Hello,

We hire out small assembly and test cells, and need 2,000 electric linear actuators a year for them. We want a flat type with a built-in servo motor, whose table slides 100 mm out past the front. It lifts grippers and presses parts home.

The table must carry 9 kg on an upright stroke, run at 400 mm/s and finish a full stroke in half a second. It must push 212.7 N continuously at the middle of its tool face. We need it to repeat within 0.03 mm either way, with at most 0.06 mm of lost motion, and to last 5,000 km. It works indoors, dry, at 0 to 40 °C.

Retracted, it must fit 340 mm of length, with the cable exits but not the cables' bends. Its tool face looks away from our brackets; that way it may be 65 mm deep, and it may be 130 mm wide. Keep it under 3.3 kg.

Our brackets hold M4 square nuts in pairs 30 mm apart. Our tools have four M5 screws on a 40 mm square and two 4 mm dowels, 40 mm apart, on its centre line. Our controllers feed a 100 W, 200 V three-phase motor with 1 A, or 3 A at peak. They supply 5 V and read three RS-422 channels: motor pole position for 0.2 s after switch-on, then A, B and Z.

Hirers make mistakes. The table will be driven into its ends at full speed, and a power cut will drop the load through the whole stroke. Guards keep hands out, but the unit must survive, then start under load without hunting. Leads get pulled. Our fitters must be able to grease it on the machine. Metal round the windings must be earthed.

You have your own machining and assembly shop, we understand, with outside suppliers for castings, forgings, sheet metal, mouldings, profiles, gears, springs, electronics, coatings and catalogue parts.

The designer's answer:

**What a hired axis has to push and survive**

1. **Working load.** I take 0.3 g of acceleration. A full stroke then takes 0.39 s. The payload plus about 0.8 kg of table needs 9.8 × (9.81 + 2.94) = 125 N, so the 212.7 N push sizes the drive.
2. **Abuse.** A power cut drops 9.8 kg through the stroke and both overtravels: 9.8 × 9.81 × 0.104 = 10 J. A driven overrun brings about 3.3 J, mostly from the motor still pushing.

**Getting guide, screw and motor into the space**

3. **Guide beside the screw.** Stacking a 24 mm guide and a 9.5 mm table on a 55 mm tube makes 88.5 mm, against a 65 mm limit. Side by side, the section is 55 by 115 mm. The guide lies 59.5 mm from the screw.
4. **Motor on the screw's own shaft.** A folded belt drive puts a motor of about 40 mm beside the 115 mm section: 155 mm, too wide. A coupled motor needs about 203 + 35 + 95 = 333 mm, which leaves no room for cable exits. A frameless motor on the screw's rear journal gives 309 mm to the tips of the cable bushes.
5. **Lead of 8 mm.** 400 mm/s then needs 3,000 rpm. A 10 mm lead would give only 0.318 × 2π × 0.85 / 0.010 = 170 N, and a 5 mm lead would need 4,800 rpm. With 8 mm, 100 W × 0.85 / 0.4 m/s = 212.5 N. The upright load needs 125 × 0.008 / (2π × 0.85) = 0.19 N m of the rated 0.318.
6. **Frame length.** Front cover 11, damper 12, travel 102, nut flange 8, bracket 27, overtravel 2, damper 12, retainer and gap 5, motor nose 21: 200 mm. The fixed bearings sit mostly inside that nose.

**Carrying a table that leaves its frame**

7. **Fixed block, travelling rail.** The block sits 45 mm from the mouth, so the tool's centre ends 110 mm ahead of it. A fixed rail with the block on the table gives about 100 mm, but leaves the overhanging table bare. Here the steel rail stiffens it. The block stays fully on the rail at both ends.
8. **Size 15 guide.** Rated push at the tool face tilts the block about two axes, together 212.7 × (57 + 16) mm = 15.5 N m. I estimate that as 2.1 kN on a block rated at 14 kN: (14 / 2.1)³ × 50 km = 14,800 km.
9. **Nut to table.** A bracket's arm passes through a 24 mm slot in the frame. Three M5 screws hold peak thrust by friction: at 5 N m and a friction of 0.15 each holds about 750 N, and thrust and its moment load the worst with about 600 N. Two 5 mm dowels are there for a crash. The nut's screw holes let it float 0.4 mm each way until both screw ends are housed, so it cannot fight the guide.

**Holding and turning one long shaft**

10. **Bearings.** Two 7000 angular contact bearings, back to back, take thrust both ways. The 688 in front and the sprung 626 behind float, because frame and screw grow differently: 200 mm × 11 × 10⁻⁶ × 40 K = 0.09 mm.
11. **Motor.** The 21.6 mm magnet runs in a 22.6 mm stator bore with a 0.5 mm gap. Rated torque is 12 kPa of shear over its surface. The magnet also passes the bearings' 23 mm shoulder, so screw, bearings and rotor go in and come out as one spare.
12. **Pole position at switch-on.** Three Hall latches read an eight-pole ring on the encoder hub, so the motor can start under load. A 1,024-line disc with 4× interpolation then gives 16,384 counts a turn, or 0.0005 mm. The axis homes against its rear damper and needs no limit switch.

**Ends and leads that hirers abuse**

13. **Urethane dampers, 12 mm thick.** I estimate 3.3 mm of squeeze for a driven overrun and 5.3 mm for a fall. The fall then averages 10 J / 5.3 mm = 1.9 kN, and peaks at about twice that. The bracket's dowels are there for it, but they and the guide have still to be worked out for the peak.
14. **Outlet box across the motor's rear seam.** Each lead carries a moulded rubber block. The box squeezes it against the rear cover, and it bears on the box's wall when the lead is pulled. The earth core is the longest, so it parts last. No lead moves with the table.

**Making 2,000 a year**

- *Frame, table, nut bracket, motor housing:* 6063-T6 extrusions. Slots and outlines come from the die; seats and bores are machined. The frame's two screw bores are placed from the guide's seat.
- *Front cover, bearing plate, encoder hub:* 6061-T6 bar. Each spigot or pilot is turned in one chucking with its bearing seat or bore. *End blocks:* milled 6061-T6.
- *Collar, rotor sleeve, bearing retainer:* turned free-cutting steel.
- *Rear cover, outlet box:* die-cast A380 with draft and near-even walls, painted except on seats.
- *Table end plates:* laser-cut 5052-H32. *Dampers:* moulded TPU. *Gasket:* die-cut NBR.
- *Encoder board:* FR4 with soldered parts.
- *Bought:* rolled ball screw with 90% efficiency assured and balls selected for 0.02 mm of play at most, guide, frameless motor, bearings, lock nut, disc, pole ring, chips, connectors, leads and screws.

**Assembly and service**

1. Put bracket, retainer with rear damper, collar and bearings on the screw. Tighten the lock nut to 4 N m, then add the rotor and rear bearing.
2. Bond the stator into its housing. Guide the shaft in with a fixture that keeps the magnet off the stator, and tighten the retainer.
3. Slide this unit into the frame. Fit the bearing plate, four tie bolts and end blocks.
4. Lay on the table with its guide, and tighten block and bracket. Add the front cover with its damper.
5. Tighten the nut's screws through the cover and plug the holes.
6. Fit gasket, encoder and leads. Phase the hub with the rotor held on a pole, 1 to 3 mm from the rear damper, and lock it. Close the covers.
7. In service, grease the guide through a notch in the front plate, and the nut through a plugged port in the frame, both with the table home. On an upright axis, lock the table first: while the motor or a prop still holds the load home, turn the M5 × 45 lock screw into the frame's far face, beside the table. Only then cut the power. If the table points up, leave it propped: the screw only stops it running out, and 2 mm lower the nut's nipple misses the port. Before the next run, let the motor or a prop hold the load home again, and only then take the screw out: without either, the load drops.

**Check against the brief**

- Stroke: met, 100 mm with 2 mm of overtravel at each end.
- Speed and stroke time: met by calculation, 400 mm/s and 0.39 s against 0.5 s.
- Payload of 9 kg upright: met, 125 N against about 212 N.
- Continuous push of 212.7 N: to be tested. It needs 85.1% screw efficiency, and I count on 85%. The screw is therefore ordered with 90% assured, which is usual for ball screws: 100 W × 0.90 / 0.4 m/s = 225 N. The test must show that bearings, wipers and guide drag by no more than the 12 N left over. Their drag must be summed from the makers' data before release; if it is more, they need freer seals.
- Repeatability and lost motion: to be tested. Nut play is 0.02 mm at most.
- Life of 5,000 km: to be tested; I estimate 14,800 km for the guide. The ball screw's order must yet name a dynamic rating, at least 212.7 N × ∛625 = 1.8 kN for 625 million turns, and the fixed bearings' life must be worked out before release.
- Length and section: met, 309 mm against 340, and 55 by 115 mm against 65 by 130.
- Mass: met by estimate. The rating is 2.9 kg against 3.3, which I estimate from the pieces, to be weighed.
- 0 to 40 °C, dry: to be tested, with the encoder board as its only electronics.
- Brackets and tools: met. There are seven T-slots, six of them in pairs 30 mm apart, and tool screws may enter 13 mm.
- Controller: to be tested. The motor's rating fits. On the encoder board a timer and a channel switch pass the Hall latches to the line driver for 0.2 s, then A, B and Z. The board's tracks and small passive parts are not drawn. The extension's 5 V pair may have 0.6 ohm at most, out and back.
- Overrun, full fall, lead pull: to be tested.
- Start under load: to be tested. It needs no search for the poles, but must home after each switch-on.
- Greasing on the machine: met for reach, as the nut's port is on the side away from the brackets, and by calculation for holding the load. Unlocked, a hanging load would run down the whole stroke meanwhile. The lock screw, which comes in the box, crosses the frame's slot 0.5 mm ahead of the bracket's arm. Load and peak motor together push 9.8 × 9.81 + 3 × 225 = 771 N. Across the 24 mm slot that bends the screw with 771 / 2 × (12 − 3.25) mm = 3.4 N m, or about 530 MPa, and class 12.9 yields at 1,080.
- Earthing: to be tested for continuity; a separate earth screw and bare seats provide it.
- Yearly 2,000: not shown. The chosen processes suit it, but our shop's hours and the suppliers' capacity need working out.

Trade-offs: without a brake the load runs down when power goes, which guards cover in work. The tool face also lies 11.5 mm below the frame's far face, so a wide tool must step over the tube. That stays open until the buyer tells us how wide the tools are.

design.py (build123d, millimetres) builds the pieces and their assembly, and ends with product, the parts list, where each made piece names the folder of its shop programs. Its other words: bodies: what moves as one, the first standing still; joins: how the copies of a body hold; joints: a tree, each at 0 in the pose drawn; flexible: thin and springy; stops: copies that meet at the end of a range; couples: gears, screws, belts and cables; cables: drawn only; order: each copy with the way it comes from, and how far; show: about six seconds of the product at work; stands: false if it is held, hung or bolted down; mounted: what a wall, door or bench holds; carries: the load of its use; yearly: how many are made in a year; spec: the ratings, loads, sizes and flows of such a product; drives: what moves each axis; tools: tool points with their payload; unit: two parts of one bought reducer or screw; tolerances: datums, sizes and fits that matter, by piece. Part 1 of 2:

FILE: design.py
"""Flat-table electric actuator: 100 W built-in servo motor, 12 x 8 ball screw, 100 mm stroke."""
from math import cos, radians, sin, tan

from build123d import *


# Pieces are drawn with Z along the screw toward the motor, X away from the mounting face and Y away from the table.
# Names that end in _AT are stations along the screw, from the frame's front face.

# Ratings
STROKE, OVERTRAVEL, LEAD = 100, 2, 8
THRUST, PEAK_THRUST = 212.7, 635  # N; the peak is three times the rated torque, as such motors give
SPEED, PAYLOAD = 400, 9  # mm/s, kg

# Threads, holes and edges
PITCH = {3: 0.5, 4: 0.7, 5: 0.8}
CLEAR = {3: 3.4, 4: 4.5, 5: 5.5}
CBORE = {3: (6.5, 3.5), 4: (8, 4.5), 5: (9.5, 5.5)}  # across, deep
CSK_D = 6.8  # for ISO 10642 M3
LEAD_IN, EDGE = 0.5, 0.3
REAM_STOCK, REAM_RUN_ON = 0.2, 0.6  # by which a reamed hole's drill is smaller, and goes deeper
SLIP = 0.02  # play of a spigot or bonded seat, taken off the shaft
BEARING_PRESS = 0.005  # k5 journals
RUBBER_PRESS = 0.2  # by which a grommet is larger than its seat, a side

# Frame: a square tube with a flat leg
FRAME_L, FRAME_W, FRAME_H = 200, 55, 115
CORE, CORE_R = 53, 3.5  # the square between its lands; also the motor's
AXIS_H = FRAME_H - FRAME_W / 2
LAND_W, LAND_H = 15, (FRAME_W - CORE) / 2
SLOT_PITCH = 30
SLOT_NECK, SLOT_LIP, SLOT_POCKET, SLOT_DEPTH = 4.3, 1.8, 7.3, 4.5  # T-slot for DIN 562 M4 square nuts
FLUTES, FLUTE_PITCH, FLUTE_D = 7, 2, 1.2
END_SCREW_AT, END_SCREW_Y = 5, -34.5
DIE_R, CORNER_R = 0.4, 1
CAVITY_D, ARM_SLOT_W = 39, 24
LOBE_W, LOBE_WALL, LOBE_R = 18, 5, 2  # lobes that even the walls
LEG_T, LEG_RELIEF_W, LEG_RELIEF = 9.5, 17, 3
LEG_X = -CORE / 2 + LEG_T
SPIGOT_D, FRONT_BORE_L, REAR_BORE_L = 40, 12, 5
RECESS, RECESS_R, RECESS_L = 43, 5, 7  # for the front cover
TIE_PITCH, TIE_TAP_L, FRONT_TAP_L = 34, 13, 9
PORT_D, PORT_SEAT_D, PORT_SEAT_L = 10, 13, 0.8  # takes a grease gun's 8 mm nozzle to the ball nut
HOLD_THREAD, HOLD_Y, HOLD_TAP_L, HOLD_GAP = 5, -22.5, 7, 0.5  # for the screw that locks the table home while it is greased

# Guide: size 15 profile rail; the block stands still and the rail travels
GUIDE_Y = 28 - AXIS_H
BLOCK_AT, BLOCK_PITCH_L, BLOCK_PITCH_W = 45, 30, 26
GUIDE_H, BLOCK_W, BLOCK_H = 24, 34, 19.5
BLOCK_L, BLOCK_TAP_L, CAP_L, SEAL_L = 48, 7, 7, 1.5
NIPPLE_THREAD, NIPPLE_IN, NIPPLE_TAP_L, NIPPLE_AF, NIPPLE_H = 4, 3.5, 4.5, 6, 4.5
CAP_NIPPLE_X, OIL_WAY_D = 4, 1.5
RAIL_W, RAIL_H, RAIL_L = 15, 12.5, 196
RAIL_PITCH, RAIL_SCREWS, RAIL_CBORE = 60, 4, (7.5, 5.3)
RACE_R, RACE_DROP, GUIDE_PLAY = 1.6, 4, 0.03
RETURN_D, RETURN_PITCH, RETURN_SPIGOT_L = 3.4, 26, 3  # the balls' return bores
BLOCK_SEAT_X, BLOCK_GAP = -17.5, 0.2
SHOULDER_W, SHOULDER_H = 3, 1.5
RAIL_SEAT_X = BLOCK_SEAT_X + GUIDE_H

# Table
TABLE_L, TABLE_W, TABLE_T = FRAME_L, 59, 9.5
TABLE_GAP, TABLE_RELIEF = 1, 4
SKIRT_T, SKIRT_GAP = 2.5, 0.6
TOOL_AT, TOOL_PITCH, TOOL_THREAD = 35, 40, 5  # the tool's screws may enter 13
TOOL_DOWEL_D, TOOL_DOWEL_L = 4, 6  # blind, for ISO 2338 dowels
DOWEL_D, DOWEL_L, DOWEL_IN, OBLONG_L = 5, 14, 8, 6.5  # ISO 2338
PLATE_T = 3.04  # the sheet gauge nearest to 3
PLATE_PITCH, PLATE_TAP_L, PLATE_R, PLATE_NOTCH_R = 44, 6.5, 1.5, 5.5
PLATE_SCREW_X = RAIL_SEAT_X + TABLE_T / 2
TABLE_TOP_X = RAIL_SEAT_X + TABLE_T
TABLE_Y1 = -CORE / 2 - TABLE_GAP
TABLE_Y0 = TABLE_Y1 - TABLE_W
TABLE_Y = TABLE_Y0 + TABLE_W / 2
SKIRT_X = BLOCK_SEAT_X + SHOULDER_H + SKIRT_GAP

# End blocks
END_L, END_Y0, END_TAP_L = 2 * END_SCREW_AT, -40.5, 7.5
END_GAP, TONGUE_GAP, END_R = 0.3, 0.5, 2.2
END_STEP_X, END_STEP_Y = 2, -33  # lets the tips of the tool's screws pass

# Ball screw, nut and bracket
SCREW_D = 12
BALL_D, BALL_CIRCLE_D, STARTS = 2.2, 12.4, 2
TIP_D, JOURNAL_D, ROTOR_SEAT_D, TAIL_D = 8, 10, 8, 6
FLAT_DEPTH, FLAT_L, SET_SCREW_L, TIP_HEX, TIP_HEX_L = 0.5, 5, 4, 4, 4
NUT_D, NUT_L, WIPER_D, WIPER_L = 22, 32, 18, 3
FLANGE_D, FLANGE_W, FLANGE_T = 37, 30, 8
NUT_PITCH, NUT_HOLE_D, NUT_CBORE, NUT_TAP_L = 21, 3.8, (6.3, 3.3), 8.5  # the nut floats 0.4 each way until its screws are tight
BRACKET_BORE, BRACKET_HOLE_D, BRACKET_WALL = 23, 14, 2.5
SADDLE_W, SADDLE_Y, SADDLE_L, SADDLE_GAP = 22, -20, 7, 0.4  # lies under a flat of the nut's flange and clocks it
ARM_W, ARM_END_Y, ARM_TOP_Y, ARM_L, ARM_R = 2 * RAIL_SEAT_X, -41, -20.5, 54, 2
ARM_SCREW_Y, ARM_PITCH, ARM_THREAD = -34.5, 21, 5

# Bearings, as bore, outside, width and the inner ring's outside
FRONT_BEARING, FRONT_BEARING_AT = (8, 16, 5, 10.6), 5  # 688, floating
FIXED_BEARING, FIXED_AT = (10, 26, 8, 15), 186  # two sealed 7000, back to back
REAR_BEARING, REAR_BEARING_AT = (6, 19, 6, 10.2), 260  # 626, sprung
COLLAR_D, COLLAR_BORE, COLLAR_L, COLLAR_EDGE = 14.5, JOURNAL_D + SLIP, 4, 0.1
LOCK_D, LOCK_L, LOCK_NOSE_L, LOCK_AF = 19, 8, 1, 16  # bearing lock nut RN10
LOCK_PITCH, LOCK_SCREW_Z, LOCK_PAD_T = 1, 5, 0.5
WAVE_D, WAVE_BORE, WAVE_T, WAVES = REAR_BEARING[1], 15.2, 0.25, 3
WAVE_GAP, WAVE_PRESS = 1.6, 0.6  # the gap scatters from 0.75 to 2.1; the spring, 3 high when free, presses with 30 to 80 N

# Dampers, front cover and retainer
DAMPER_D, DAMPER_BORE, DAMPER_T, DAMPER_NOTCH_R, DAMPER_DRAFT = 32, 18, 12, 3.5, 1
PEG_D, PEG_L, PEG_R, PEG_HOLE_L = 3, 2.1, 11.5, 3  # a peg grows longer as it is pressed in, and stays off its hole's floor
FRONT_COVER_L, FRONT_COVER_GAP, FRONT_POCKET_AT = 11, 0.2, 3
FRONT_NOTCH_L, FRONT_NOTCH_R, ACCESS_D = 4.2, 4, 6.5
BLANK_L, BLANK_RIM, BLANK_T = 4, 1, 1  # the plugs that close the access holes and the grease port
RETAINER_D, RETAINER_AF, RETAINER_T, RETAINER_BORE = 36, 32, 4, 15.5
RETAINER_THREAD, RETAINER_PITCH, RUN_OUT_L = 28, 1, 1.5
RETAINER_NECK_D, NOSE_GROOVE_D, RETAINER_LIP_L = 26.4, 28.3, 2
RETAINER_GAP = 1  # a matched pair may be 0.5 narrow
RETAINER_LIP_D, RETAINER_RELIEF_D, RETAINER_RELIEF_L = 25.5, 22, 1

# Motor housing
HOUSING_L, GASKET_T, COVER_L = 63, 1, 33
STATOR_MID_AT, STATOR_SCREW_L = 232, 6
COVER_SCREW_PITCH, COVER_TAP_L = 46, 6.5
NOSE_D, NOSE_L, SPIGOT_L = 38, 21, 4
SHOULDER_D, WELL_D, WELL_AT, TIE_HOLE_D = 23, 38.5, 206, 4.8
WINDOW_W, WINDOW_AT, WINDOW_R, WINDOW_DEPTH = 13.2, 252, 2.2, 8.5  # takes the stator's socket and clocks it
EARTH_AT, EARTH_X = 247.8, 9

# Frameless motor: twelve teeth and eight poles
STATOR_D, STATOR_BORE, STACK_L = 40, 22.6, 36
TEETH, TOOTH_W, YOKE_T, SHOE_T, SLOT_OPENING = 12, 3, 2.5, 1, 1.6
COIL_W, COIL_END, COIL_D0, COIL_D1 = 6.2, 4, 25.2, 33.2
RING_D, RING_BORE, RING_T, RING_FLAT = 36, 27, 3.5, 16  # the windings' terminal ring
MAGNET_D, SLEEVE_D, SLEEVE_HUB_L = 21.6, 16, 7
SLEEVE_RIM_D, SLEEVE_RIM_L = 19, 3
PHASE_SOCKET, PHASE_PITCH, PHASE_AT = (4.4, 12.65, 9.9), 3, 256.7  # Micro-Fit 3.0, 3 ways
PHASE_NOSE, PHASE_PLUG, PHASE_LATCH, PHASE_KEY = (3, 9.2, 6.3), (4.4, 9.85, 7.6), (2, 3.4), 0.8

# Bearing plate and encoder
BPLATE_W, BPLATE_D, BPLATE_T = 45, 55.6, 6
BPLATE_SPIGOT_L, BPLATE_HOLE_D = 3.5, 13
HUB_AT, HUB_D, HUB_L = 270, 20, 7
DISC_D, DISC_BORE, DISC_T, TRACK_R = 26, 16, 1, 11
POLE_RING_D, POLE_RING_BORE, POLE_RING_T = 14, 7, 1.5  # eight poles like the rotor's, read by three Hall latches
SENSOR_W, SENSOR_T = 4, 1
SOT23, TSSOP16 = (2.9, 2.4, 1.1), (5, 6.4, 1.2)  # chips, with their leads
SPACER_AF, SPACER_L, SPACER_THREAD_L, SPACER_R, SPACER_ANGLES = 5.5, 11, 6, 17, (90, 210, 330)
BOARD_W, BOARD_T, BOARD_CORNER, BOARD_HOLE_D = 43, 1.6, 6, 3.2
SOCKET_W, SOCKET_L, SOCKET_H, SOCKET_PITCH = 13.25, 4.05, 4.25, 1.25  # JST GH, 8 ways
SOCKET_X, SOCKET_Y = 6, -17.6
PLUG_W, PLUG_H, PLUG_IN, PLUG_OUT = 10.4, 2.8, 3, 2.5

# Rear cover
COVER_DRAFT = 1
COVER_EDGE_R, NOTCH_L, NOTCH_R = 1, 9, 3.2
COVER_WALL, COVER_END_T, CORE_DRAFT = 2, 2.5, 1.75
BOSS_R, CAST_R, FOOT_D = 4, 2.2, 5.2
GASKET_SQUEEZE, GASKET_PLAY = 0.2, 0.1
WIRE_NOTCH_W, WIRE_NOTCH_L, WIRE_NOTCH_R, NOTCH_DRAFT = 12, 17, 2, 3
GROMMET_LIP, GROMMET_LIP_T = 1.5, 1

# Cable outlet and leads
BOX_AT, BOX_L, BOX_R = 242, 49, 3.5
BOX_W, BOX_H = 38, 15.5
BOX_WALL, BOX_DRAFT, BOX_CORE_DRAFT, BOX_ROOT_R = 2, 1.25, 2.5, 1
BOX_BOSS_D, BOX_SEAT_H, BOX_GAP = 9.2, 7.5, 0.1
BOX_SCREW_PITCH, BOX_SCREW_AT, BOX_TAP_L = 25, 258, 5.5
CABLE_D, CABLE_PITCH, CABLE_Y = 7.5, 17, -33
BUSH_L, BUSH_D, BUSH_TIP_D = 15, 12, 10
BUSH_NECK_D, BUSH_GROOVE = 9.5, 2.4
ANCHOR_W, ANCHOR_L, ANCHOR_R, ANCHOR_PRESS = 13, 5, 2, 0.7  # the bush's block, clamped between box and rear cover
WIRE_D, WIRE_PITCH, WIRE_BEND = 1.4, 1.6, 5
LUG_T, LUG_D, LUG_L, LOCK_WASHER_T = 0.8, 6, 8, 0.4
MOTOR_PLUG, ENCODER_PLUG = (26, 22, 10), (24, 18, 10)
MOTOR_PLUG_PLACE, ENCODER_PLUG_PLACE = (40, 106, 0), (40, 76, 0)

# Stations that follow from the sizes above
HOUSING_END_AT = FRAME_L + HOUSING_L
COVER_AT = HOUSING_END_AT + GASKET_T
NOSE_AT = FRAME_L - NOSE_L
FIXED_END_AT = FIXED_AT + 2 * FIXED_BEARING[2]
RETAINER_AT = NOSE_AT - RETAINER_GAP - RETAINER_T
FLANGE_AT = FRONT_COVER_L + DAMPER_T + STROKE + OVERTRAVEL
BRACKET_AT = FLANGE_AT + FLANGE_T
BRACKET_L = RETAINER_AT - DAMPER_T - OVERTRAVEL - BRACKET_AT
ARM_AT = BRACKET_AT - SADDLE_L + ARM_L / 2
HOLD_AT = BRACKET_AT - SADDLE_L - HOLD_GAP - HOLD_THREAD / 2
PORT_AT = FLANGE_AT + FLANGE_T / 2
CAP_END_AT = BLOCK_AT - BLOCK_L / 2 - CAP_L - SEAL_L
STATOR_AT = STATOR_MID_AT - STACK_L / 2
SLEEVE_AT = STATOR_AT - SLEEVE_RIM_L
SLEEVE_L = SLEEVE_RIM_L + STACK_L + SLEEVE_HUB_L
SLEEVE_SCREW_AT = SLEEVE_AT + SLEEVE_L - SLEEVE_HUB_L / 2
HUB_SCREW_AT = HUB_AT + HUB_L / 2
POLE_RING_AT = HUB_AT + HUB_L + DISC_T - POLE_RING_T
BPLATE_POCKET = REAR_BEARING_AT + REAR_BEARING[2] + WAVE_GAP - HOUSING_END_AT
BOARD_AT = HOUSING_END_AT + BPLATE_T + SPACER_L
BOX_END_AT = BOX_AT + BOX_L
WIRES_AT = BOARD_AT - SOCKET_H / 2
CABLE_DROP = -CABLE_Y - CORE / 2
PHASE_MOUTH_Y = -RING_FLAT - PHASE_SOCKET[2]


def square(pitch):
    return [(a * pitch / 2, b * pitch / 2) for a, b in ((1, 1), (-1, 1), (-1, -1), (1, -1))]


def polar(radius, angles):
    return [(radius * cos(radians(a)), radius * sin(radians(a))) for a in angles]


# Hole patterns
TIES = square(TIE_PITCH)
NUT_HOLES = square(NUT_PITCH)
COVER_HOLES = square(COVER_SCREW_PITCH)
PEGS = polar(PEG_R, (0, 90, 180, 270))
SPACERS = polar(SPACER_R, SPACER_ANGLES)
HALLS = polar((POLE_RING_D + POLE_RING_BORE) / 4, SPACER_ANGLES)  # a third of a turn apart, which four pole pairs also read as a third of a period
BLOCK_HOLES = [(GUIDE_Y + a * BLOCK_PITCH_W / 2, BLOCK_AT + b * BLOCK_PITCH_L / 2) for a, b in square(2)]
RETURN_BORES = [(GUIDE_H - RAIL_H + RACE_DROP, side * RETURN_PITCH / 2) for side in (-1, 1)]
END_HOLES = [(END_SCREW_Y, at) for at in (END_SCREW_AT, FRAME_L - END_SCREW_AT)]
RAIL_HOLES = [(GUIDE_Y, TABLE_L / 2 + (i - (RAIL_SCREWS - 1) / 2) * RAIL_PITCH) for i in range(RAIL_SCREWS)]
ARM_HOLES = [(ARM_SCREW_Y, ARM_AT + k * ARM_PITCH) for k in (-1, 0, 1)]
ARM_DOWELS = [(ARM_SCREW_Y, ARM_AT + side * ARM_PITCH / 2) for side in (-1, 1)]
TOOL_HOLES = [(TABLE_Y + y, TOOL_AT + z) for y, z in square(TOOL_PITCH)]
TOOL_DOWELS = [(TABLE_Y + side * TOOL_PITCH / 2, TOOL_AT) for side in (-1, 1)]
PLATE_HOLES = [(PLATE_SCREW_X, TABLE_Y + side * PLATE_PITCH / 2) for side in (-1, 1)]
BOX_HOLES = [(side * BOX_SCREW_PITCH / 2, BOX_SCREW_AT) for side in (-1, 1)]
PAIRS = (-1.5, -0.5, 0.5, 1.5)  # the encoder lead's four pairs, counted from its middle

PLUS_X, MINUS_X, PLUS_Y, MINUS_Y, PLUS_Z, MINUS_Z = (1, 0, 0), (-1, 0, 0), (0, 1, 0), (0, -1, 0), (0, 0, 1), (0, 0, -1)
ON_BASE = (Align.CENTER, Align.CENTER, Align.MIN)


# ---------------------------------------------------------------- features that many pieces share

def facing(point, outward):
    """A place on a face, with Z pointing out of it."""
    return Location(Plane(origin=point, z_dir=outward))


def half_section(*corners):
    """The face that is revolved about Z, from (diameter, z) corners; a third number chamfers that corner."""
    points = []
    for before, (d, z, *size), after in zip(corners[-1:] + corners[:-1], corners, corners[1:] + corners[:1]):
        here = Vector(d / 2, 0, z)
        points += [here + (Vector(p[0] / 2, 0, p[1]) - here).normalized() * size[0] for p in (before, after)] if size else [here]
    return Face(Wire.make_polygon(points))


def drill_depth(size, thread_l):
    return thread_l + 2 * PITCH[size]


def blind_holes(d, length, core, depth, places):
    """Tapped or reamed to d over length, with the drill's run-on and point."""
    section = half_section((0, 0), (d, 0), (d, -length), (core, -length), (core, -depth), (0, -depth - core / 2 / tan(radians(59))))
    with Locations(*places):
        add(Solid.revolve(section, 360, Axis.Z), mode=Mode.SUBTRACT)


def tapped_holes(size, thread_l, places):
    blind_holes(size, thread_l, size - PITCH[size], drill_depth(size, thread_l), places)


def holes(d, depth, places):
    with Locations(*places):
        Hole(d / 2, depth)


def counterbored_holes(size, depth, places, cbore=None, clear=None):
    d, sunk = cbore or CBORE[size]
    with Locations(*places):
        CounterBoreHole((clear or CLEAR[size]) / 2, d / 2, sunk, depth)


def strip(x0, x1, y0, y1):
    """A rectangle by its edges."""
    return Face(Wire.make_polygon([(x0, y0), (x1, y0), (x1, y1), (x0, y1)]))


def near(sketch, *points):
    return [v for v in sketch.vertices() if any(abs(v.X - x) + abs(v.Y - y) < 1e-3 for x, y in points)]


# ---------------------------------------------------------------- frame and table

def frame_section(stock=0.0):
    """The extrusion; stock is what the block's seat and shoulder carry for milling."""
    with BuildSketch() as land:
        Trapezoid(LAND_W + LAND_H, LAND_H, 45, align=(Align.CENTER, Align.MIN))
    with BuildSketch() as t_slot:
        add(strip(-SLOT_NECK / 2, SLOT_NECK / 2, LAND_H - SLOT_DEPTH + 1, LAND_H + 1))
        with Locations((0, LAND_H - SLOT_DEPTH)):
            RectangleRounded(SLOT_POCKET, SLOT_DEPTH - SLOT_LIP, DIE_R, align=(Align.CENTER, Align.MIN))
    sides = [Rot(0, 0, angle) * Pos(0, CORE / 2) for angle in (-90, 0, 90)]
    slots = [side * Pos(way * SLOT_PITCH / 2, 0) for side in sides for way in (-1, 1)] + [Pos(-CORE / 2, GUIDE_Y) * Rot(0, 0, 90)]
    block_y0, block_y1 = GUIDE_Y - BLOCK_W / 2, GUIDE_Y + BLOCK_W / 2
    with BuildSketch() as section:
        RectangleRounded(CORE, CORE, CORE_R)
        add(strip(-CORE / 2, LEG_X, -AXIS_H, 0))
        add(strip(LEG_X, BLOCK_SEAT_X + SHOULDER_H, block_y0 - SHOULDER_W, block_y0 + stock))
        if not stock:
            add(strip(BLOCK_SEAT_X, LEG_X, block_y0, block_y1 + BLOCK_GAP), mode=Mode.SUBTRACT)
        with Locations((LEG_X, GUIDE_Y)):
            RectangleRounded(2 * LEG_RELIEF, LEG_RELIEF_W, LOBE_R, mode=Mode.SUBTRACT)
        fillet(near(section, (-CORE / 2, -AXIS_H), (LEG_X, -AXIS_H), (LEG_X, -CORE / 2)), CORNER_R)
        Circle(CAVITY_D / 2, mode=Mode.SUBTRACT)
        RectangleRounded(CORE - 2 * LOBE_WALL, LOBE_W, LOBE_R, mode=Mode.SUBTRACT)
        RectangleRounded(LOBE_W, CORE - 2 * LOBE_WALL, LOBE_R, mode=Mode.SUBTRACT)
        add(strip(-ARM_SLOT_W / 2, ARM_SLOT_W / 2, -CORE / 2, 0), mode=Mode.SUBTRACT)
        fillet(near(section, (-ARM_SLOT_W / 2, -CORE / 2), (ARM_SLOT_W / 2, -CORE / 2)), LOBE_R)
        with Locations(*slots):
            add(land.sketch)
            add(t_slot.sketch, mode=Mode.SUBTRACT)
        mouths = [(slot * Pos(way * SLOT_NECK / 2, LAND_H - lip)).position for slot in slots for way in (-1, 1) for lip in (0, SLOT_LIP)]
        fillet(near(section, *[(p.X, p.Y) for p in mouths]), DIE_R)
        with Locations(*sides):
            with GridLocations(FLUTE_PITCH, 0, FLUTES, 1):
                Circle(FLUTE_D / 2, mode=Mode.SUBTRACT)
    return section.sketch


def make_frame():
    section = frame_section()
    with BuildPart() as frame:
        extrude(section, FRAME_L, dir=PLUS_Z)
        # Recess and bore for the front cover, bore for the motor's spigot
        with BuildSketch():
            RectangleRounded(RECESS, RECESS, RECESS_R)
        extrude(amount=RECESS_L, mode=Mode.SUBTRACT)
        for mouth, way, floor in ((RECESS_L, 1, FRONT_BORE_L), (FRAME_L, -1, FRAME_L - REAR_BORE_L)):
            revolve(half_section((0, mouth), (SPIGOT_D + 2 * LEAD_IN, mouth), (SPIGOT_D, mouth + way * LEAD_IN), (SPIGOT_D, floor), (0, floor)), mode=Mode.SUBTRACT)
        tapped_holes(4, FRONT_TAP_L, [facing((x, y, RECESS_L), MINUS_Z) for x, y in TIES])
        tapped_holes(4, TIE_TAP_L, [facing((x, y, FRAME_L), PLUS_Z) for x, y in TIES])
        # Screws of the guide block and the end blocks
        counterbored_holes(4, LEG_T, [facing((-CORE / 2, y, at), MINUS_X) for y, at in BLOCK_HOLES])
        counterbored_holes(3, LEG_T, [facing((-CORE / 2, y, at), MINUS_X) for y, at in END_HOLES])
        # Grease port over the ball nut's nipple with the table home
        with Locations(facing((CORE / 2, 0, PORT_AT), PLUS_X)):
            CounterBoreHole(PORT_D / 2, PORT_SEAT_D / 2, PORT_SEAT_L, 2 * LOBE_WALL)
        # The lock screw enters from the far face, crosses the slot ahead of the bracket's arm and is held by a thread beyond it
        holes(CLEAR[HOLD_THREAD], FRAME_W, [facing((FRAME_W, HOLD_Y, HOLD_AT), PLUS_X)])
        tapped_holes(HOLD_THREAD, ARM_SLOT_W / 2 + HOLD_TAP_L, [facing((0, HOLD_Y, HOLD_AT), PLUS_X)])
    return frame.part


def table_section(stock=0.0):
    """The extrusion; stock is what the tool face, the rail's seat and its shoulder carry for milling."""
    rail_y0 = GUIDE_Y - RAIL_W / 2
    with BuildSketch() as section:
        add(strip(RAIL_SEAT_X, TABLE_TOP_X + stock, TABLE_Y0, TABLE_Y1))
        add(strip(RAIL_SEAT_X - stock, TABLE_TOP_X, rail_y0, TABLE_Y1))
        add(strip(SKIRT_X, RAIL_SEAT_X, TABLE_Y0, TABLE_Y0 + SKIRT_T))
        add(strip(RAIL_SEAT_X - SHOULDER_H, RAIL_SEAT_X, rail_y0 - SHOULDER_W, rail_y0 + stock))
        with Locations((RAIL_SEAT_X, (GUIDE_Y + RAIL_W / 2 + ARM_END_Y) / 2)):
            RectangleRounded(2 * TABLE_RELIEF, ARM_END_Y - GUIDE_Y - RAIL_W / 2, LOBE_R, mode=Mode.SUBTRACT)
        fillet(near(section, (SKIRT_X, TABLE_Y0), (SKIRT_X, TABLE_Y0 + SKIRT_T), (RAIL_SEAT_X, TABLE_Y0 + SKIRT_T)), CORNER_R)
        chamfer(near(section, (TABLE_TOP_X + stock, TABLE_Y0), (TABLE_TOP_X + stock, TABLE_Y1)), CORNER_R + stock)
    return section.sketch


def make_table():
    section = table_section()
    on_top = lambda pattern: [facing((TABLE_TOP_X, y, at), PLUS_X) for y, at in pattern]
    with BuildPart() as table:
        extrude(section, TABLE_L, dir=PLUS_Z)
        holes(TOOL_THREAD, TABLE_T, on_top(TOOL_HOLES))
        blind_holes(TOOL_DOWEL_D, TOOL_DOWEL_L, TOOL_DOWEL_D - REAM_STOCK, TOOL_DOWEL_L + REAM_RUN_ON, on_top(TOOL_DOWELS))
        holes(4, TABLE_T, on_top(RAIL_HOLES))
        counterbored_holes(ARM_THREAD, TABLE_T, on_top(ARM_HOLES))
        # The bracket's three screws hold the peak thrust and its moment by friction; two dowels, one in an oblong hole, square it to the rail and take a crash
        holes(DOWEL_D + SLIP, TABLE_T, on_top(ARM_DOWELS[:1]))
        with BuildSketch(Plane.YZ.offset(RAIL_SEAT_X)):
            with Locations(ARM_DOWELS[1]):
                SlotOverall(OBLONG_L, DOWEL_D + SLIP, rotation=90)
        extrude(amount=TABLE_T, mode=Mode.SUBTRACT)
        tapped_holes(3, PLATE_TAP_L, [facing((x, y, at), way) for x, y in PLATE_HOLES for at, way in ((0, MINUS_Z), (TABLE_L, PLUS_Z))])
    return table.part


def end_plate_outline(notched):
    """Covers the table's end, and is cut back where it passes the end blocks; the notch lets a grease gun reach the guide's nipple."""
    step_y, nipple_x = END_Y0 - TABLE_GAP, BLOCK_SEAT_X + CAP_NIPPLE_X
    with BuildSketch() as outline:
        add(strip(SKIRT_X, TABLE_TOP_X, TABLE_Y0, step_y))
        add(strip(RAIL_SEAT_X, TABLE_TOP_X, step_y, TABLE_Y1))
        if notched:
            with Locations((nipple_x - PLATE_NOTCH_R, GUIDE_Y)):
                SlotCenterToCenter(2 * PLATE_NOTCH_R, 2 * PLATE_NOTCH_R, mode=Mode.SUBTRACT)
        fillet([v for v in outline.vertices() if abs(v.X - nipple_x) > 1e-3], PLATE_R)
    return outline.sketch


def end_plate(outward, notched):
    outline = end_plate_outline(notched)
    with BuildPart() as plate:
        extrude(outline, PLATE_T, dir=PLUS_Z)
        with Locations(*[facing((x, y, PLATE_T if outward == PLUS_Z else 0), outward) for x, y in PLATE_HOLES]):
            CounterSinkHole(CLEAR[3] / 2, CSK_D / 2, PLATE_T, counter_sink_angle=90)
    return plate.part


def make_front_plate():
    return end_plate(MINUS_Z, notched=True)


def make_rear_plate():
    return end_plate(PLUS_Z, notched=False)


def end_block_outline():
    """Fills the gap under the table; the tongue closes the frame's slot, and the shoulder beside it keeps the block from turning."""
    under, top, tongue, right = -CORE / 2 - END_GAP, -RECESS / 2 - END_GAP, ARM_SLOT_W / 2 - TONGUE_GAP, RAIL_SEAT_X - TABLE_GAP
    with BuildSketch() as outline:
        add(strip(LEG_X, right, END_Y0, under))
        add(strip(-tongue, right, under, top))
        add(strip(right, tongue, -CORE / 2 + TABLE_GAP, top))
        add(strip(END_STEP_X, right, END_Y0, END_STEP_Y), mode=Mode.SUBTRACT)
        fillet(near(outline, (-tongue, under), (right, -CORE / 2 + TABLE_GAP), (END_STEP_X, END_STEP_Y)), END_R)
        chamfer(near(outline, (LEG_X, under)), CORNER_R)
    return outline.sketch


def make_end_block():
    outline = end_block_outline()
    with BuildPart() as block:
        extrude(outline, END_L, dir=PLUS_Z)
        tapped_holes(3, END_TAP_L, [facing((LEG_X, END_SCREW_Y, END_L / 2), MINUS_X)])
    return block.part


def flange_outline():
    with BuildSketch() as outline:
        Circle(FLANGE_D / 2)
        Rectangle(FLANGE_W, FLANGE_W, mode=Mode.INTERSECT)
    return outline.sketch


def bracket_section(stock=0.0):
    """The extrusion; stock is what the table's seat carries for milling."""
    head = flange_outline()
    with BuildSketch() as section:
        add(head)
        add(strip(-SADDLE_W / 2, SADDLE_W / 2, SADDLE_Y, 0))
        add(strip(-ARM_W / 2, ARM_W / 2 + stock, ARM_END_Y, 0))
        fillet(near(section, (-ARM_W / 2, SADDLE_Y), (-ARM_W / 2, ARM_END_Y), (-SADDLE_W / 2, SADDLE_Y), (SADDLE_W / 2, SADDLE_Y)), ARM_R)
        Circle(BRACKET_HOLE_D / 2, mode=Mode.SUBTRACT)
    return section.sketch


def make_nut_bracket():
    """z = 0 is the seat of the nut's flange. The arm is longer than the head, and passes under flange, damper and nose."""
    section = bracket_section()
    on_seat = lambda pattern: [facing((ARM_W / 2, y, at - BRACKET_AT), PLUS_X) for y, at in pattern]
    with BuildPart() as bracket:
        extrude(Pos(0, 0, -SADDLE_L) * section, ARM_L, dir=PLUS_Z)
        extrude(strip(-FLANGE_W, FLANGE_W, -FLANGE_W / 2 - SADDLE_GAP, FLANGE_W), SADDLE_L, dir=MINUS_Z, mode=Mode.SUBTRACT)
        extrude(Pos(0, 0, BRACKET_L) * strip(-FLANGE_W, FLANGE_W, ARM_TOP_Y, FLANGE_W), ARM_L, dir=PLUS_Z, mode=Mode.SUBTRACT)
        revolve(half_section((0, 0), (BRACKET_BORE + 2 * LEAD_IN, 0), (BRACKET_BORE, LEAD_IN), (BRACKET_BORE, BRACKET_L - BRACKET_WALL), (0, BRACKET_L - BRACKET_WALL)), mode=Mode.SUBTRACT)
        tapped_holes(3, NUT_TAP_L, [facing((x, y, 0), MINUS_Z) for x, y in NUT_HOLES])
        holes(ARM_THREAD, ARM_W, on_seat(ARM_HOLES))
        holes(DOWEL_D - SLIP, ARM_W, on_seat(ARM_DOWELS))
    return bracket.part


# ---------------------------------------------------------------- the screw's supports

def corner_notches(pitch, radius):
    """Room for four screw heads, open toward the corners."""
    reach = 5 * radius
    with BuildSketch() as notches:
        with Locations(*square(pitch - 2 * radius + reach)):
            RectangleRounded(reach, reach, radius)
    return notches.sketch


def make_front_cover():
    seat, width = FRONT_BEARING[1], RECESS - 2 * FRONT_COVER_GAP
    notches = corner_notches(TIE_PITCH, FRONT_NOTCH_R)
    with BuildPart() as cover:
        with BuildSketch():
            RectangleRounded(width, width, RECESS_R)
        extrude(amount=RECESS_L)
        revolve(half_section((0, RECESS_L), (SPIGOT_D - SLIP, RECESS_L), (SPIGOT_D - SLIP, FRONT_COVER_L, LEAD_IN), (0, FRONT_COVER_L)))
        revolve(half_section((0, FRONT_POCKET_AT), (seat, FRONT_POCKET_AT), (seat, FRONT_COVER_L - LEAD_IN), (seat + 2 * LEAD_IN, FRONT_COVER_L), (0, FRONT_COVER_L)), mode=Mode.SUBTRACT)
        extrude(notches, FRONT_NOTCH_L, dir=PLUS_Z, mode=Mode.SUBTRACT)
        holes(CLEAR[4], RECESS_L, [Pos(x, y, RECESS_L) for x, y in TIES])
        # The ball nut's screws and their driver pass through the cover
        holes(ACCESS_D, FRONT_COVER_L, [Pos(x, y, FRONT_COVER_L) for x, y in NUT_HOLES])
        holes(PEG_D, PEG_HOLE_L, [Pos(x, y, FRONT_COVER_L) for x, y in PEGS])
    return cover.part


def damper_skin():
    """The damper without its bore. Its notches let the nut's screws pass and spare it their counterbores; four pegs hold and clock it."""
    lean = DAMPER_T * tan(radians(DAMPER_DRAFT))
    with BuildPart() as skin:
        Cone(DAMPER_D / 2, DAMPER_D / 2 - lean, DAMPER_T, align=ON_BASE)
        with Locations(*NUT_HOLES):
            Cone(DAMPER_NOTCH_R, DAMPER_NOTCH_R + lean, DAMPER_T, align=ON_BASE, mode=Mode.SUBTRACT)
        peg = Solid.revolve(half_section((0, 0), (PEG_D + 2 * RUBBER_PRESS, 0), (PEG_D + 2 * RUBBER_PRESS, -PEG_L, LEAD_IN), (0, -PEG_L)), 360, Axis.Z)
        with Locations(*PEGS):
            add(peg)
    return skin.part


def damper_core():
    with BuildPart() as core:
        Cone(DAMPER_BORE / 2 + DAMPER_T * tan(radians(DAMPER_DRAFT)), DAMPER_BORE / 2, DAMPER_T, align=ON_BASE)
    return core.part


def make_damper():
    """Urethane, 85 Shore A, with room to bulge and no metal in its way.
    It stops a driven overrun at full speed (3.3 J) in 3.3 mm, and the payload's fall over the whole stroke (10 J) in 5.3 mm."""
    skin, core = damper_skin(), damper_core()
    with BuildPart() as damper:
        add(skin)
        add(core, mode=Mode.SUBTRACT)
    return damper.part


def make_bearing_retainer():
    """Screws into the housing's nose, M28 x 1. Its lip presses on the outer rings, while its head stays clear of the nose."""
    lip, neck = FIXED_AT - RETAINER_AT, RETAINER_T + RUN_OUT_L
    with BuildPart() as retainer:
        revolve(half_section((RETAINER_BORE, 0), (RETAINER_D, 0, EDGE), (RETAINER_D, RETAINER_T, EDGE), (RETAINER_NECK_D, RETAINER_T), (RETAINER_NECK_D, neck),
                             (RETAINER_THREAD, neck), (RETAINER_THREAD, lip - RETAINER_LIP_L, LEAD_IN), (RETAINER_LIP_D, lip - RETAINER_LIP_L), (RETAINER_LIP_D, lip, EDGE),
                             (RETAINER_RELIEF_D, lip), (RETAINER_RELIEF_D, lip - RETAINER_RELIEF_L), (RETAINER_BORE, lip - RETAINER_RELIEF_L)))
        Box(RETAINER_AF, 2 * RETAINER_D, 4 * lip, mode=Mode.INTERSECT)
        holes(PEG_D, PEG_HOLE_L, [facing((x, y, 0), MINUS_Z) for x, y in PEGS])
    return retainer.part


def make_bearing_collar():
    """Its bore's edges are only broken, so that either face seats on all that the ball grooves leave of the screw's shoulder."""
    with BuildPart() as collar:
        revolve(half_section((COLLAR_BORE, 0, COLLAR_EDGE), (COLLAR_D, 0, EDGE), (COLLAR_D, COLLAR_L, EDGE), (COLLAR_BORE, COLLAR_L, COLLAR_EDGE)))
    return collar.part


# ---------------------------------------------------------------- motor and encoder

def housing_section():
    with BuildSketch() as section:
        RectangleRounded(CORE, CORE, CORE_R)
        Circle(SHOULDER_D / 2, mode=Mode.SUBTRACT)
        with Locations(*TIES):
            Circle(TIE_HOLE_D / 2, mode=Mode.SUBTRACT)
    return section.sketch


def make_motor_housing():
    """z = 0 is the face that seats on the frame."""
    mouth, shoulder, well, stator = (at - FRAME_L for at in (FIXED_AT, FIXED_END_AT, WELL_AT, STATOR_AT))
    seat, section = FIXED_BEARING[1], housing_section()
    underside = lambda x, at: facing((x, -CORE / 2, at - FRAME_L), MINUS_Y)
    with BuildPart() as housing:
        extrude(section, HOUSING_L, dir=PLUS_Z)
        # Spigot and nose, retainer's thread, bearing seat, well and stator seat
        revolve(half_section((SPIGOT_D - SLIP, 0), (SPIGOT_D - SLIP, -SPIGOT_L, LEAD_IN), (NOSE_D, -SPIGOT_L), (NOSE_D, -NOSE_L, LEAD_IN), (SHOULDER_D, -NOSE_L), (SHOULDER_D, 0)))
        revolve(half_section((0, -NOSE_L), (RETAINER_THREAD + 2 * EDGE, -NOSE_L), (RETAINER_THREAD, EDGE - NOSE_L), (RETAINER_THREAD, mouth - RUN_OUT_L),
                             (NOSE_GROOVE_D, mouth - RUN_OUT_L), (NOSE_GROOVE_D, mouth), (seat + 2 * EDGE, mouth), (seat, mouth + EDGE), (seat, shoulder), (0, shoulder)), mode=Mode.SUBTRACT)
        revolve(half_section((0, well), (WELL_D, well), (WELL_D, stator), (STATOR_D, stator), (STATOR_D, HOUSING_L - LEAD_IN), (STATOR_D + 2 * LEAD_IN, HOUSING_L), (0, HOUSING_L)), mode=Mode.SUBTRACT)
        tapped_holes(3, COVER_TAP_L, [Pos(x, y, HOUSING_L) for x, y in COVER_HOLES])
        # The stator's set screws; each bears on the back of a tooth, and holds the stator until its bond has cured
        holes(4, CORE / 4, [facing((-CORE / 2, 0, STATOR_MID_AT - FRAME_L), MINUS_X), facing((0, CORE / 2, STATOR_MID_AT - FRAME_L), PLUS_Y)])
        # Window for the stator's socket, open to the rear; earth screw and outlet box screws
        with BuildSketch(Plane.XZ.offset(CORE / 2)):
            with Locations((0, HOUSING_L)):
                RectangleRounded(WINDOW_W, 2 * (HOUSING_END_AT - WINDOW_AT), WINDOW_R)
        extrude(amount=-WINDOW_DEPTH, mode=Mode.SUBTRACT)
        tapped_holes(3, BOX_TAP_L, [underside(x, at) for x, at in [*BOX_HOLES, (EARTH_X, EARTH_AT)]])
    return housing.part


def make_rotor_sleeve():
    with BuildPart() as sleeve:
        revolve(half_section((ROTOR_SEAT_D, 0, EDGE), (SLEEVE_RIM_D, 0, EDGE), (SLEEVE_RIM_D, SLEEVE_RIM_L), (SLEEVE_D - 2 * SLIP, SLEEVE_RIM_L),
                             (SLEEVE_D - 2 * SLIP, SLEEVE_L, LEAD_IN), (ROTOR_SEAT_D, SLEEVE_L, EDGE)))
        holes(3, SLEEVE_D / 2, [facing((0, SLEEVE_D / 2, SLEEVE_SCREW_AT - SLEEVE_AT), PLUS_Y)])
    return sleeve.part


def make_bearing_plate():
    """z = 0 is the face that seats on the housing."""
    seat, front = REAR_BEARING[1], -BPLATE_SPIGOT_L
    with BuildPart() as plate:
        revolve(half_section((seat, front, LEAD_IN), (STATOR_D - SLIP, front, LEAD_IN), (STATOR_D - SLIP, 0), (BPLATE_D, 0), (BPLATE_D, BPLATE_T),
                             (BPLATE_HOLE_D, BPLATE_T), (BPLATE_HOLE_D, BPLATE_POCKET), (seat, BPLATE_POCKET)))
        Box(BPLATE_W, BPLATE_W, 4 * BPLATE_T, mode=Mode.INTERSECT)
        holes(CLEAR[4], BPLATE_T, [Pos(x, y, BPLATE_T) for x, y in TIES])
        holes(3, BPLATE_T - front, [Pos(x, y, BPLATE_T) for x, y in SPACERS])
    return plate.part


def make_encoder_hub():
    """Carries the disc on its pilot and the pole ring in its recess. Its set screw bears on a plain journal, so that it can be phased."""
    pilot, top, floor = DISC_BORE - 2 * SLIP, HUB_L + DISC_T, POLE_RING_AT - HUB_AT
    with BuildPart() as hub:
        revolve(half_section((TAIL_D, 0, EDGE), (HUB_D, 0, EDGE), (HUB_D, HUB_L), (pilot, HUB_L), (pilot, top, EDGE), (POLE_RING_D, top, EDGE), (POLE_RING_D, floor), (TAIL_D, floor)))
        holes(3, HUB_D / 2, [facing((HUB_D / 2, 0, HUB_SCREW_AT - HUB_AT), PLUS_X)])
    return hub.part


def board_outline():
    with BuildSketch() as outline:
        Rectangle(BOARD_W, BOARD_W)
        chamfer(outline.vertices(), BOARD_CORNER)
    return outline.sketch


def make_encoder_board():
    outline = board_outline()
    with BuildPart() as board:
        extrude(outline, BOARD_T, dir=PLUS_Z)
        holes(BOARD_HOLE_D, BOARD_T, [Pos(x, y, BOARD_T) for x, y in SPACERS])
    return board.part


# ---------------------------------------------------------------- covers

def cover_room():
    """The rear cover's inside at its rim, round the four screw bosses."""
    width = CORE - 2 * COVER_WALL
    with BuildSketch() as room:
        Rectangle(width, width)
        with Locations(*COVER_HOLES):
            Circle(BOSS_R, mode=Mode.SUBTRACT)
        fillet([v for v in room.vertices() if max(abs(v.X), abs(v.Y)) > width / 2 - 1e-3], CAST_R)
    return room.sketch


def rear_cover_skin():
    """All that the die's cavity forms."""
    notches = corner_notches(COVER_SCREW_PITCH, NOTCH_R)
    with BuildPart() as skin:
        with BuildSketch():
            RectangleRounded(CORE, CORE, CORE_R)
        extrude(amount=COVER_L, taper=COVER_DRAFT)
        fillet(skin.edges().group_by(Axis.Z)[-1], COVER_EDGE_R)
        for notch in notches.faces():
            extrude(notch.moved(Pos(0, 0, COVER_L - NOTCH_L)), NOTCH_L + 1, dir=PLUS_Z, taper=-2 * COVER_DRAFT, mode=Mode.SUBTRACT)
        # Four bare feet pass the gasket and seat on the housing: they set the squeeze and earth the cover
        with Locations(*[facing((x, y, 0), MINUS_Z) for x, y in COVER_HOLES]):
            Cone(FOOT_D / 2, FOOT_D / 2 - GASKET_T * tan(radians(NOTCH_DRAFT)), GASKET_T, align=ON_BASE)
    return skin.part


def wire_notch(grow=0.0):
    """The opening for the encoder's wires, standing on the cover's rim."""
    with BuildSketch() as notch:
        with Locations((SOCKET_X, 0)):
            Trapezoid(WIRE_NOTCH_W + 2 * grow, WIRE_NOTCH_L + grow, 90 - NOTCH_DRAFT, align=(Align.CENTER, Align.MIN))
        fillet(notch.vertices().group_by(Axis.Y)[-1], WIRE_NOTCH_R + grow)
    return notch.sketch


def rear_cover_core():
    """All that the die's core forms: the room, and the notch for the encoder's wires."""
    depth = COVER_L - COVER_END_T
    mouth, notch = cover_room(), wire_notch()
    with BuildPart() as core:
        extrude(mouth, depth, dir=PLUS_Z, taper=CORE_DRAFT)
        fillet(core.edges().group_by(Axis.Z)[-1], 1)
        extrude(Plane.XZ.offset(CORE / 2 - 2 * COVER_WALL) * notch, 4 * COVER_WALL, dir=MINUS_Y)
    return core.part


def make_rear_cover():
    skin, core = rear_cover_skin(), rear_cover_core()
    with BuildPart() as cover:
        add(skin)
        add(core, mode=Mode.SUBTRACT)
        holes(CLEAR[3], GASKET_T + COVER_L - NOTCH_L, [facing((x, y, -GASKET_T), MINUS_Z) for x, y in COVER_HOLES])
    return cover.part


def gasket_hole():
    """Fits over the bearing plate, which locates and clocks the gasket."""
    with BuildSketch() as hole:
        Circle(BPLATE_D / 2 + GASKET_PLAY)
        Rectangle(BPLATE_W + 2 * GASKET_PLAY, BPLATE_W + 2 * GASKET_PLAY, mode=Mode.INTERSECT)
    return hole.sketch


def gasket_outline():
    hole = gasket_hole()
    with BuildSketch() as outline:
        RectangleRounded(CORE, CORE, CORE_R)
        add(hole, mode=Mode.SUBTRACT)
        with Locations(*COVER_HOLES):
            Circle(FOOT_D / 2, mode=Mode.SUBTRACT)
    return outline.sketch


def make_cover_gasket():
    outline = gasket_outline()
    with BuildPart() as gasket:
        extrude(outline, GASKET_T + GASKET_SQUEEZE, dir=PLUS_Z)
    return gasket.part


# The outlet box is drawn with its rim on z = 0 and its floor up, X along the screw from its middle.
BOX_MID_AT = BOX_AT + BOX_L / 2
BOX_BOSSES = [(at - BOX_MID_AT, x) for x, at in BOX_HOLES]


def outlet_box_skin():
    """All that the die's cavity forms, with the wells for the screws' heads."""
    well_r, well_l = CBORE[3][0] / 2, BOX_H - BOX_SEAT_H
    with BuildPart() as skin:
        with BuildSketch():
            RectangleRounded(BOX_L, BOX_W, BOX_R)
        extrude(amount=BOX_H, taper=BOX_DRAFT)
        fillet(skin.edges().group_by(Axis.Z)[-1], BOX_WALL)
        with Locations(*[(x, y, BOX_SEAT_H) for x, y in BOX_BOSSES]):
            Cone(well_r, well_r + well_l * tan(radians(BOX_CORE_DRAFT)), well_l, align=ON_BASE, mode=Mode.SUBTRACT)
    return skin.part


def bush_notch(grow=0.0):
    """The opening for a lead's bush, standing on the box's rim."""
    with BuildSketch() as notch:
        with Locations((0, -3 * grow)):
            Trapezoid(BUSH_NECK_D + 2 * grow + 2 * (CABLE_DROP + 3 * grow) * tan(radians(NOTCH_DRAFT)), CABLE_DROP + 3 * grow, 90 - NOTCH_DRAFT, align=(Align.CENTER, Align.MIN))
        with Locations((0, CABLE_DROP)):
            Circle(BUSH_NECK_D / 2 + grow)
    return notch.sketch


def outlet_box_core():
    """All that the die's core forms: the room, the screw holes and the bushes' notches."""
    notch, hole_r = bush_notch(), CLEAR[3] / 2
    with BuildPart() as core:
        with BuildSketch() as room:
            Rectangle(BOX_L - 2 * BOX_WALL, BOX_W - 2 * BOX_WALL)
            with Locations(*[(x, 2 * y) for x, y in BOX_BOSSES]):
                SlotCenterToCenter(BOX_SCREW_PITCH, BOX_BOSS_D, rotation=90, mode=Mode.SUBTRACT)
            fillet([v for v in room.vertices() if abs(v.Y) > BOX_W / 2 - BOX_WALL - 1e-3], CAST_R)
        extrude(amount=BOX_H - BOX_WALL)
        draft(core.faces().sort_by(Axis.Z)[1:-1], Plane.XY, BOX_CORE_DRAFT)
        fillet(core.edges().group_by(Axis.Z)[-1], BOX_ROOT_R)
        with Locations(*BOX_BOSSES):
            Cone(hole_r + BOX_SEAT_H * tan(radians(BOX_CORE_DRAFT)), hole_r, BOX_SEAT_H, align=ON_BASE)
        for side in (-1, 1):
            extrude(Plane.YZ.offset(BOX_L / 2 - 2 * BOX_WALL) * Pos(side * CABLE_PITCH / 2, 0) * notch, 4 * BOX_WALL, dir=PLUS_X)
    return core.part


def make_outlet_box():
    skin, core = outlet_box_skin(), outlet_box_core()
    with BuildPart() as box:
        add(skin)
        add(core, mode=Mode.SUBTRACT)
        # Behind the housing the rim follows the rear cover's draft
        slope = tan(radians(COVER_DRAFT))
        start = COVER_AT - BOX_MID_AT + BOX_GAP / slope
        wedge = Solid.extrude(Face(Wire.make_polygon([(start, -BOX_W, 0), (start + BOX_L, -BOX_W, 0), (start + BOX_L, -BOX_W, -BOX_L * slope)])), (0, 2 * BOX_W, 0))
        for rim in box.faces().filter_by(Plane.XY).group_by(Axis.Z)[0]:
            add(Solid.extrude(rim, MINUS_Z) & wedge)
    return box.part

# ---------------------------------------------------------------- bought units

def make_ball_screw():
    """Rolled screw, bought with its ends ground to drawing; the rear journal is the motor's shaft. z is the station."""
    tip, start, end = FRONT_BEARING_AT - LEAD_IN, FRONT_BEARING_AT + FRONT_BEARING[2], FIXED_AT - COLLAR_L
    path = Edge.make_helix(LEAD, LEAD, BALL_CIRCLE_D / 2)
    groove = Solid.sweep(Face(Wire.make_circle(BALL_D / 2, Plane(origin=path @ 0, z_dir=path % 0))), path, is_frenet=True)
    with BuildPart() as screw:
        revolve(half_section((0, start), (SCREW_D, start), (SCREW_D, end), (0, end)))
        for k in range(int((end - start) / LEAD * STARTS) + STARTS + 1):
            with Locations(Pos(0, 0, start - LEAD - LEAD_IN + k * LEAD / STARTS) * Rot(0, 0, 90)):
                add(groove, mode=Mode.SUBTRACT)
        revolve(half_section((0, tip), (TIP_D + BEARING_PRESS, tip, LEAD_IN), (TIP_D + BEARING_PRESS, start), (0, start)))
        revolve(half_section((0, end), (JOURNAL_D, end), (JOURNAL_D, SLEEVE_AT, LEAD_IN),
                             (ROTOR_SEAT_D - SLIP, SLEEVE_AT), (ROTOR_SEAT_D - SLIP, REAR_BEARING_AT, EDGE),
                             (TAIL_D + BEARING_PRESS, REAR_BEARING_AT), (TAIL_D + BEARING_PRESS, HUB_AT - 1), (TAIL_D - SLIP, HUB_AT - 1), (TAIL_D - SLIP, POLE_RING_AT, LEAD_IN), (0, POLE_RING_AT)))
        with Locations((0, ROTOR_SEAT_D - FLAT_DEPTH, SLEEVE_SCREW_AT)):
            Box(ROTOR_SEAT_D, ROTOR_SEAT_D, FLAT_L, mode=Mode.SUBTRACT)
        # A key in the tip holds the screw while the lock nut is tightened
        with BuildSketch(Plane.XY.offset(tip)):
            RegularPolygon(TIP_HEX / 2, 6, major_radius=False)
        extrude(amount=TIP_HEX_L, mode=Mode.SUBTRACT)
    return screw.part


def make_ball_nut():
    """z = 0 is the flange's seat."""
    # Its balls, races and returns are left out
    flange, oil_hole = flange_outline(), facing((FLANGE_W / 2, 0, FLANGE_T / 2), PLUS_X)
    with BuildPart() as nut:
        extrude(flange, FLANGE_T, dir=PLUS_Z)
        revolve(half_section((0, 0), (NUT_D, 0), (NUT_D, FLANGE_T - NUT_L, LEAD_IN), (0, FLANGE_T - NUT_L)))
        holes(SCREW_D + 0.1, NUT_L, [Pos(0, 0, FLANGE_T)])
        holes(WIPER_D, WIPER_L, [facing((0, 0, FLANGE_T), PLUS_Z), facing((0, 0, FLANGE_T - NUT_L), MINUS_Z)])
        counterbored_holes(3, FLANGE_T, [Pos(x, y, FLANGE_T) for x, y in NUT_HOLES], NUT_CBORE, NUT_HOLE_D)
        holes(NIPPLE_THREAD, NIPPLE_TAP_L, [oil_hole])
        holes(OIL_WAY_D, FLANGE_W / 2, [oil_hole])
    return nut.part


def make_lock_nut():
    """M10 x 1; clamps the inner rings against the collar. Its set screw presses a brass pad on the thread."""
    # The pad is drawn as part of the nut
    with BuildPart() as nut:
        revolve(half_section((JOURNAL_D, 0), (COLLAR_D, 0), (COLLAR_D, LOCK_NOSE_L), (LOCK_D, LOCK_NOSE_L, EDGE), (LOCK_D, LOCK_L, EDGE), (JOURNAL_D, LOCK_L)))
        Box(LOCK_AF, 2 * LOCK_D, 4 * LOCK_L, mode=Mode.INTERSECT)
        holes(3, SET_SCREW_L, [facing((0, LOCK_D / 2, LOCK_SCREW_Z), PLUS_Y)])
    return nut.part


def make_grease_nipple():
    """z = 0 is its seat."""
    with BuildPart() as nipple:
        with BuildSketch():
            RegularPolygon(NIPPLE_AF / 2, 6, major_radius=False)
        extrude(amount=NIPPLE_H / 2)
        revolve(half_section((0, -NIPPLE_IN), (NIPPLE_THREAD, -NIPPLE_IN, EDGE), (NIPPLE_THREAD, NIPPLE_H, 2 * LEAD_IN), (0, NIPPLE_H)))
        holes(OIL_WAY_D, NIPPLE_H + NIPPLE_IN, [Pos(0, 0, NIPPLE_H)])
    return nipple.part


def make_blanking_plug(hole):
    """z = 0 is its seat."""
    shank, head, hollow = hole + 2 * RUBBER_PRESS, hole + 2 * BLANK_RIM, hole - 2 * BLANK_T
    with BuildPart() as plug:
        revolve(half_section((0, 0), (hollow, 0), (hollow, -BLANK_L), (shank, -BLANK_L, LEAD_IN), (shank, 0), (head, 0), (head, BLANK_T, EDGE), (0, BLANK_T)))
    return plug.part


def rail_section(play=0.0):
    """About the middle of the rail's foot; the head points to -X."""
    with BuildSketch() as section:
        add(strip(-RAIL_H - play, 0, -RAIL_W / 2 - play, RAIL_W / 2 + play))
        chamfer(section.vertices().group_by(Axis.X)[0], 1)
        with Locations((RACE_DROP - RAIL_H, -RAIL_W / 2), (RACE_DROP - RAIL_H, RAIL_W / 2)):
            Circle(RACE_R - play, mode=Mode.SUBTRACT)
    return section.sketch


def make_guide_rail():
    section = rail_section()
    with BuildPart() as rail:
        extrude(section, RAIL_L / 2, dir=PLUS_Z, both=True)
        counterbored_holes(4, RAIL_H, [facing((-RAIL_H, 0, at - TABLE_L / 2), MINUS_X) for _, at in RAIL_HOLES], RAIL_CBORE)
    return rail.part


def block_section(inset=0.0):
    """About the middle of the block's mounting face."""
    track = rail_section(GUIDE_PLAY).moved(Pos(GUIDE_H, 0))
    with BuildSketch() as section:
        add(strip(inset, BLOCK_H, inset - BLOCK_W / 2, BLOCK_W / 2 - inset))
        add(track, mode=Mode.SUBTRACT)
    return section.sketch


def make_guide_block():
    section = block_section()
    with BuildPart() as block:
        extrude(section, BLOCK_L / 2, dir=PLUS_Z, both=True)
        holes(4, BLOCK_TAP_L, [facing((0, y - GUIDE_Y, at - BLOCK_AT), MINUS_X) for y, at in BLOCK_HOLES])
        holes(RETURN_D, BLOCK_L, [Pos(x, y, BLOCK_L / 2) for x, y in RETURN_BORES])
    return block.part


def make_guide_cap():
    """Turns the balls round at the block's end, and carries the end seal; either cap can take the grease nipple."""
    # Its grease channels are left out
    cap_section, seal_section = block_section(0.4), block_section(1)
    with BuildPart() as cap:
        extrude(cap_section, CAP_L, dir=PLUS_Z)
        extrude(seal_section, CAP_L + SEAL_L, dir=PLUS_Z)
        with Locations(*RETURN_BORES):
            Cylinder(RETURN_D / 2 + SLIP, RETURN_SPIGOT_L, align=(Align.CENTER, Align.CENTER, Align.MAX))
        holes(NIPPLE_THREAD, NIPPLE_TAP_L, [Pos(CAP_NIPPLE_X, 0, CAP_L + SEAL_L)])
    return cap.part


def ball_row(bearing):
    """Radius of the balls' circle, and of one ball."""
    bore, outside, _, _ = bearing
    return (bore + outside) / 4, 0.15 * (outside - bore)


def make_inner_ring(bearing):
    bore, _, width, rim = bearing
    circle, ball = ball_row(bearing)
    with BuildPart() as ring:
        revolve(half_section((bore, 0), (rim, 0), (rim, width), (bore, width)))
        with Locations((0, 0, width / 2)):
            Torus(circle, ball + 0.01, mode=Mode.SUBTRACT)
    return ring.part


def make_outer_ring(bearing):
    # The row of balls and the seals or shields are drawn as one with the ring
    bore, outside, width, rim = bearing
    land, gap, sunk = outside - 0.3 * (outside - bore), rim + 0.1, 0.3
    with BuildPart() as ring:
        revolve(half_section((gap, sunk), (land, sunk), (land, 0), (outside, 0, 0.3), (outside, width, 0.3), (land, width), (land, width - sunk), (gap, width - sunk)))
        with Locations((0, 0, width / 2)):
            Torus(*ball_row(bearing))
    return ring.part


def make_wave_washer():
    """Drawn a little into the bearing and the plate that it presses on. Its ends overlap, so that it clings in the bearing plate's pocket."""
    # It is drawn as a closed ring
    swing = (WAVE_GAP + WAVE_PRESS - WAVE_T) / 2

    def section(angle):
        z = WAVE_GAP / 2 + swing * cos(radians(WAVES * angle))
        corners = [(WAVE_BORE / 2, 0, z - WAVE_T / 2), (WAVE_D / 2, 0, z - WAVE_T / 2), (WAVE_D / 2, 0, z + WAVE_T / 2), (WAVE_BORE / 2, 0, z + WAVE_T / 2)]
        return Wire.make_polygon(corners).rotate(Axis.Z, angle)

    with BuildPart() as washer:
        for start in (0, 180):
            add(Solid.make_loft([section(start + step) for step in range(0, 181, 10)]))
    return washer.part
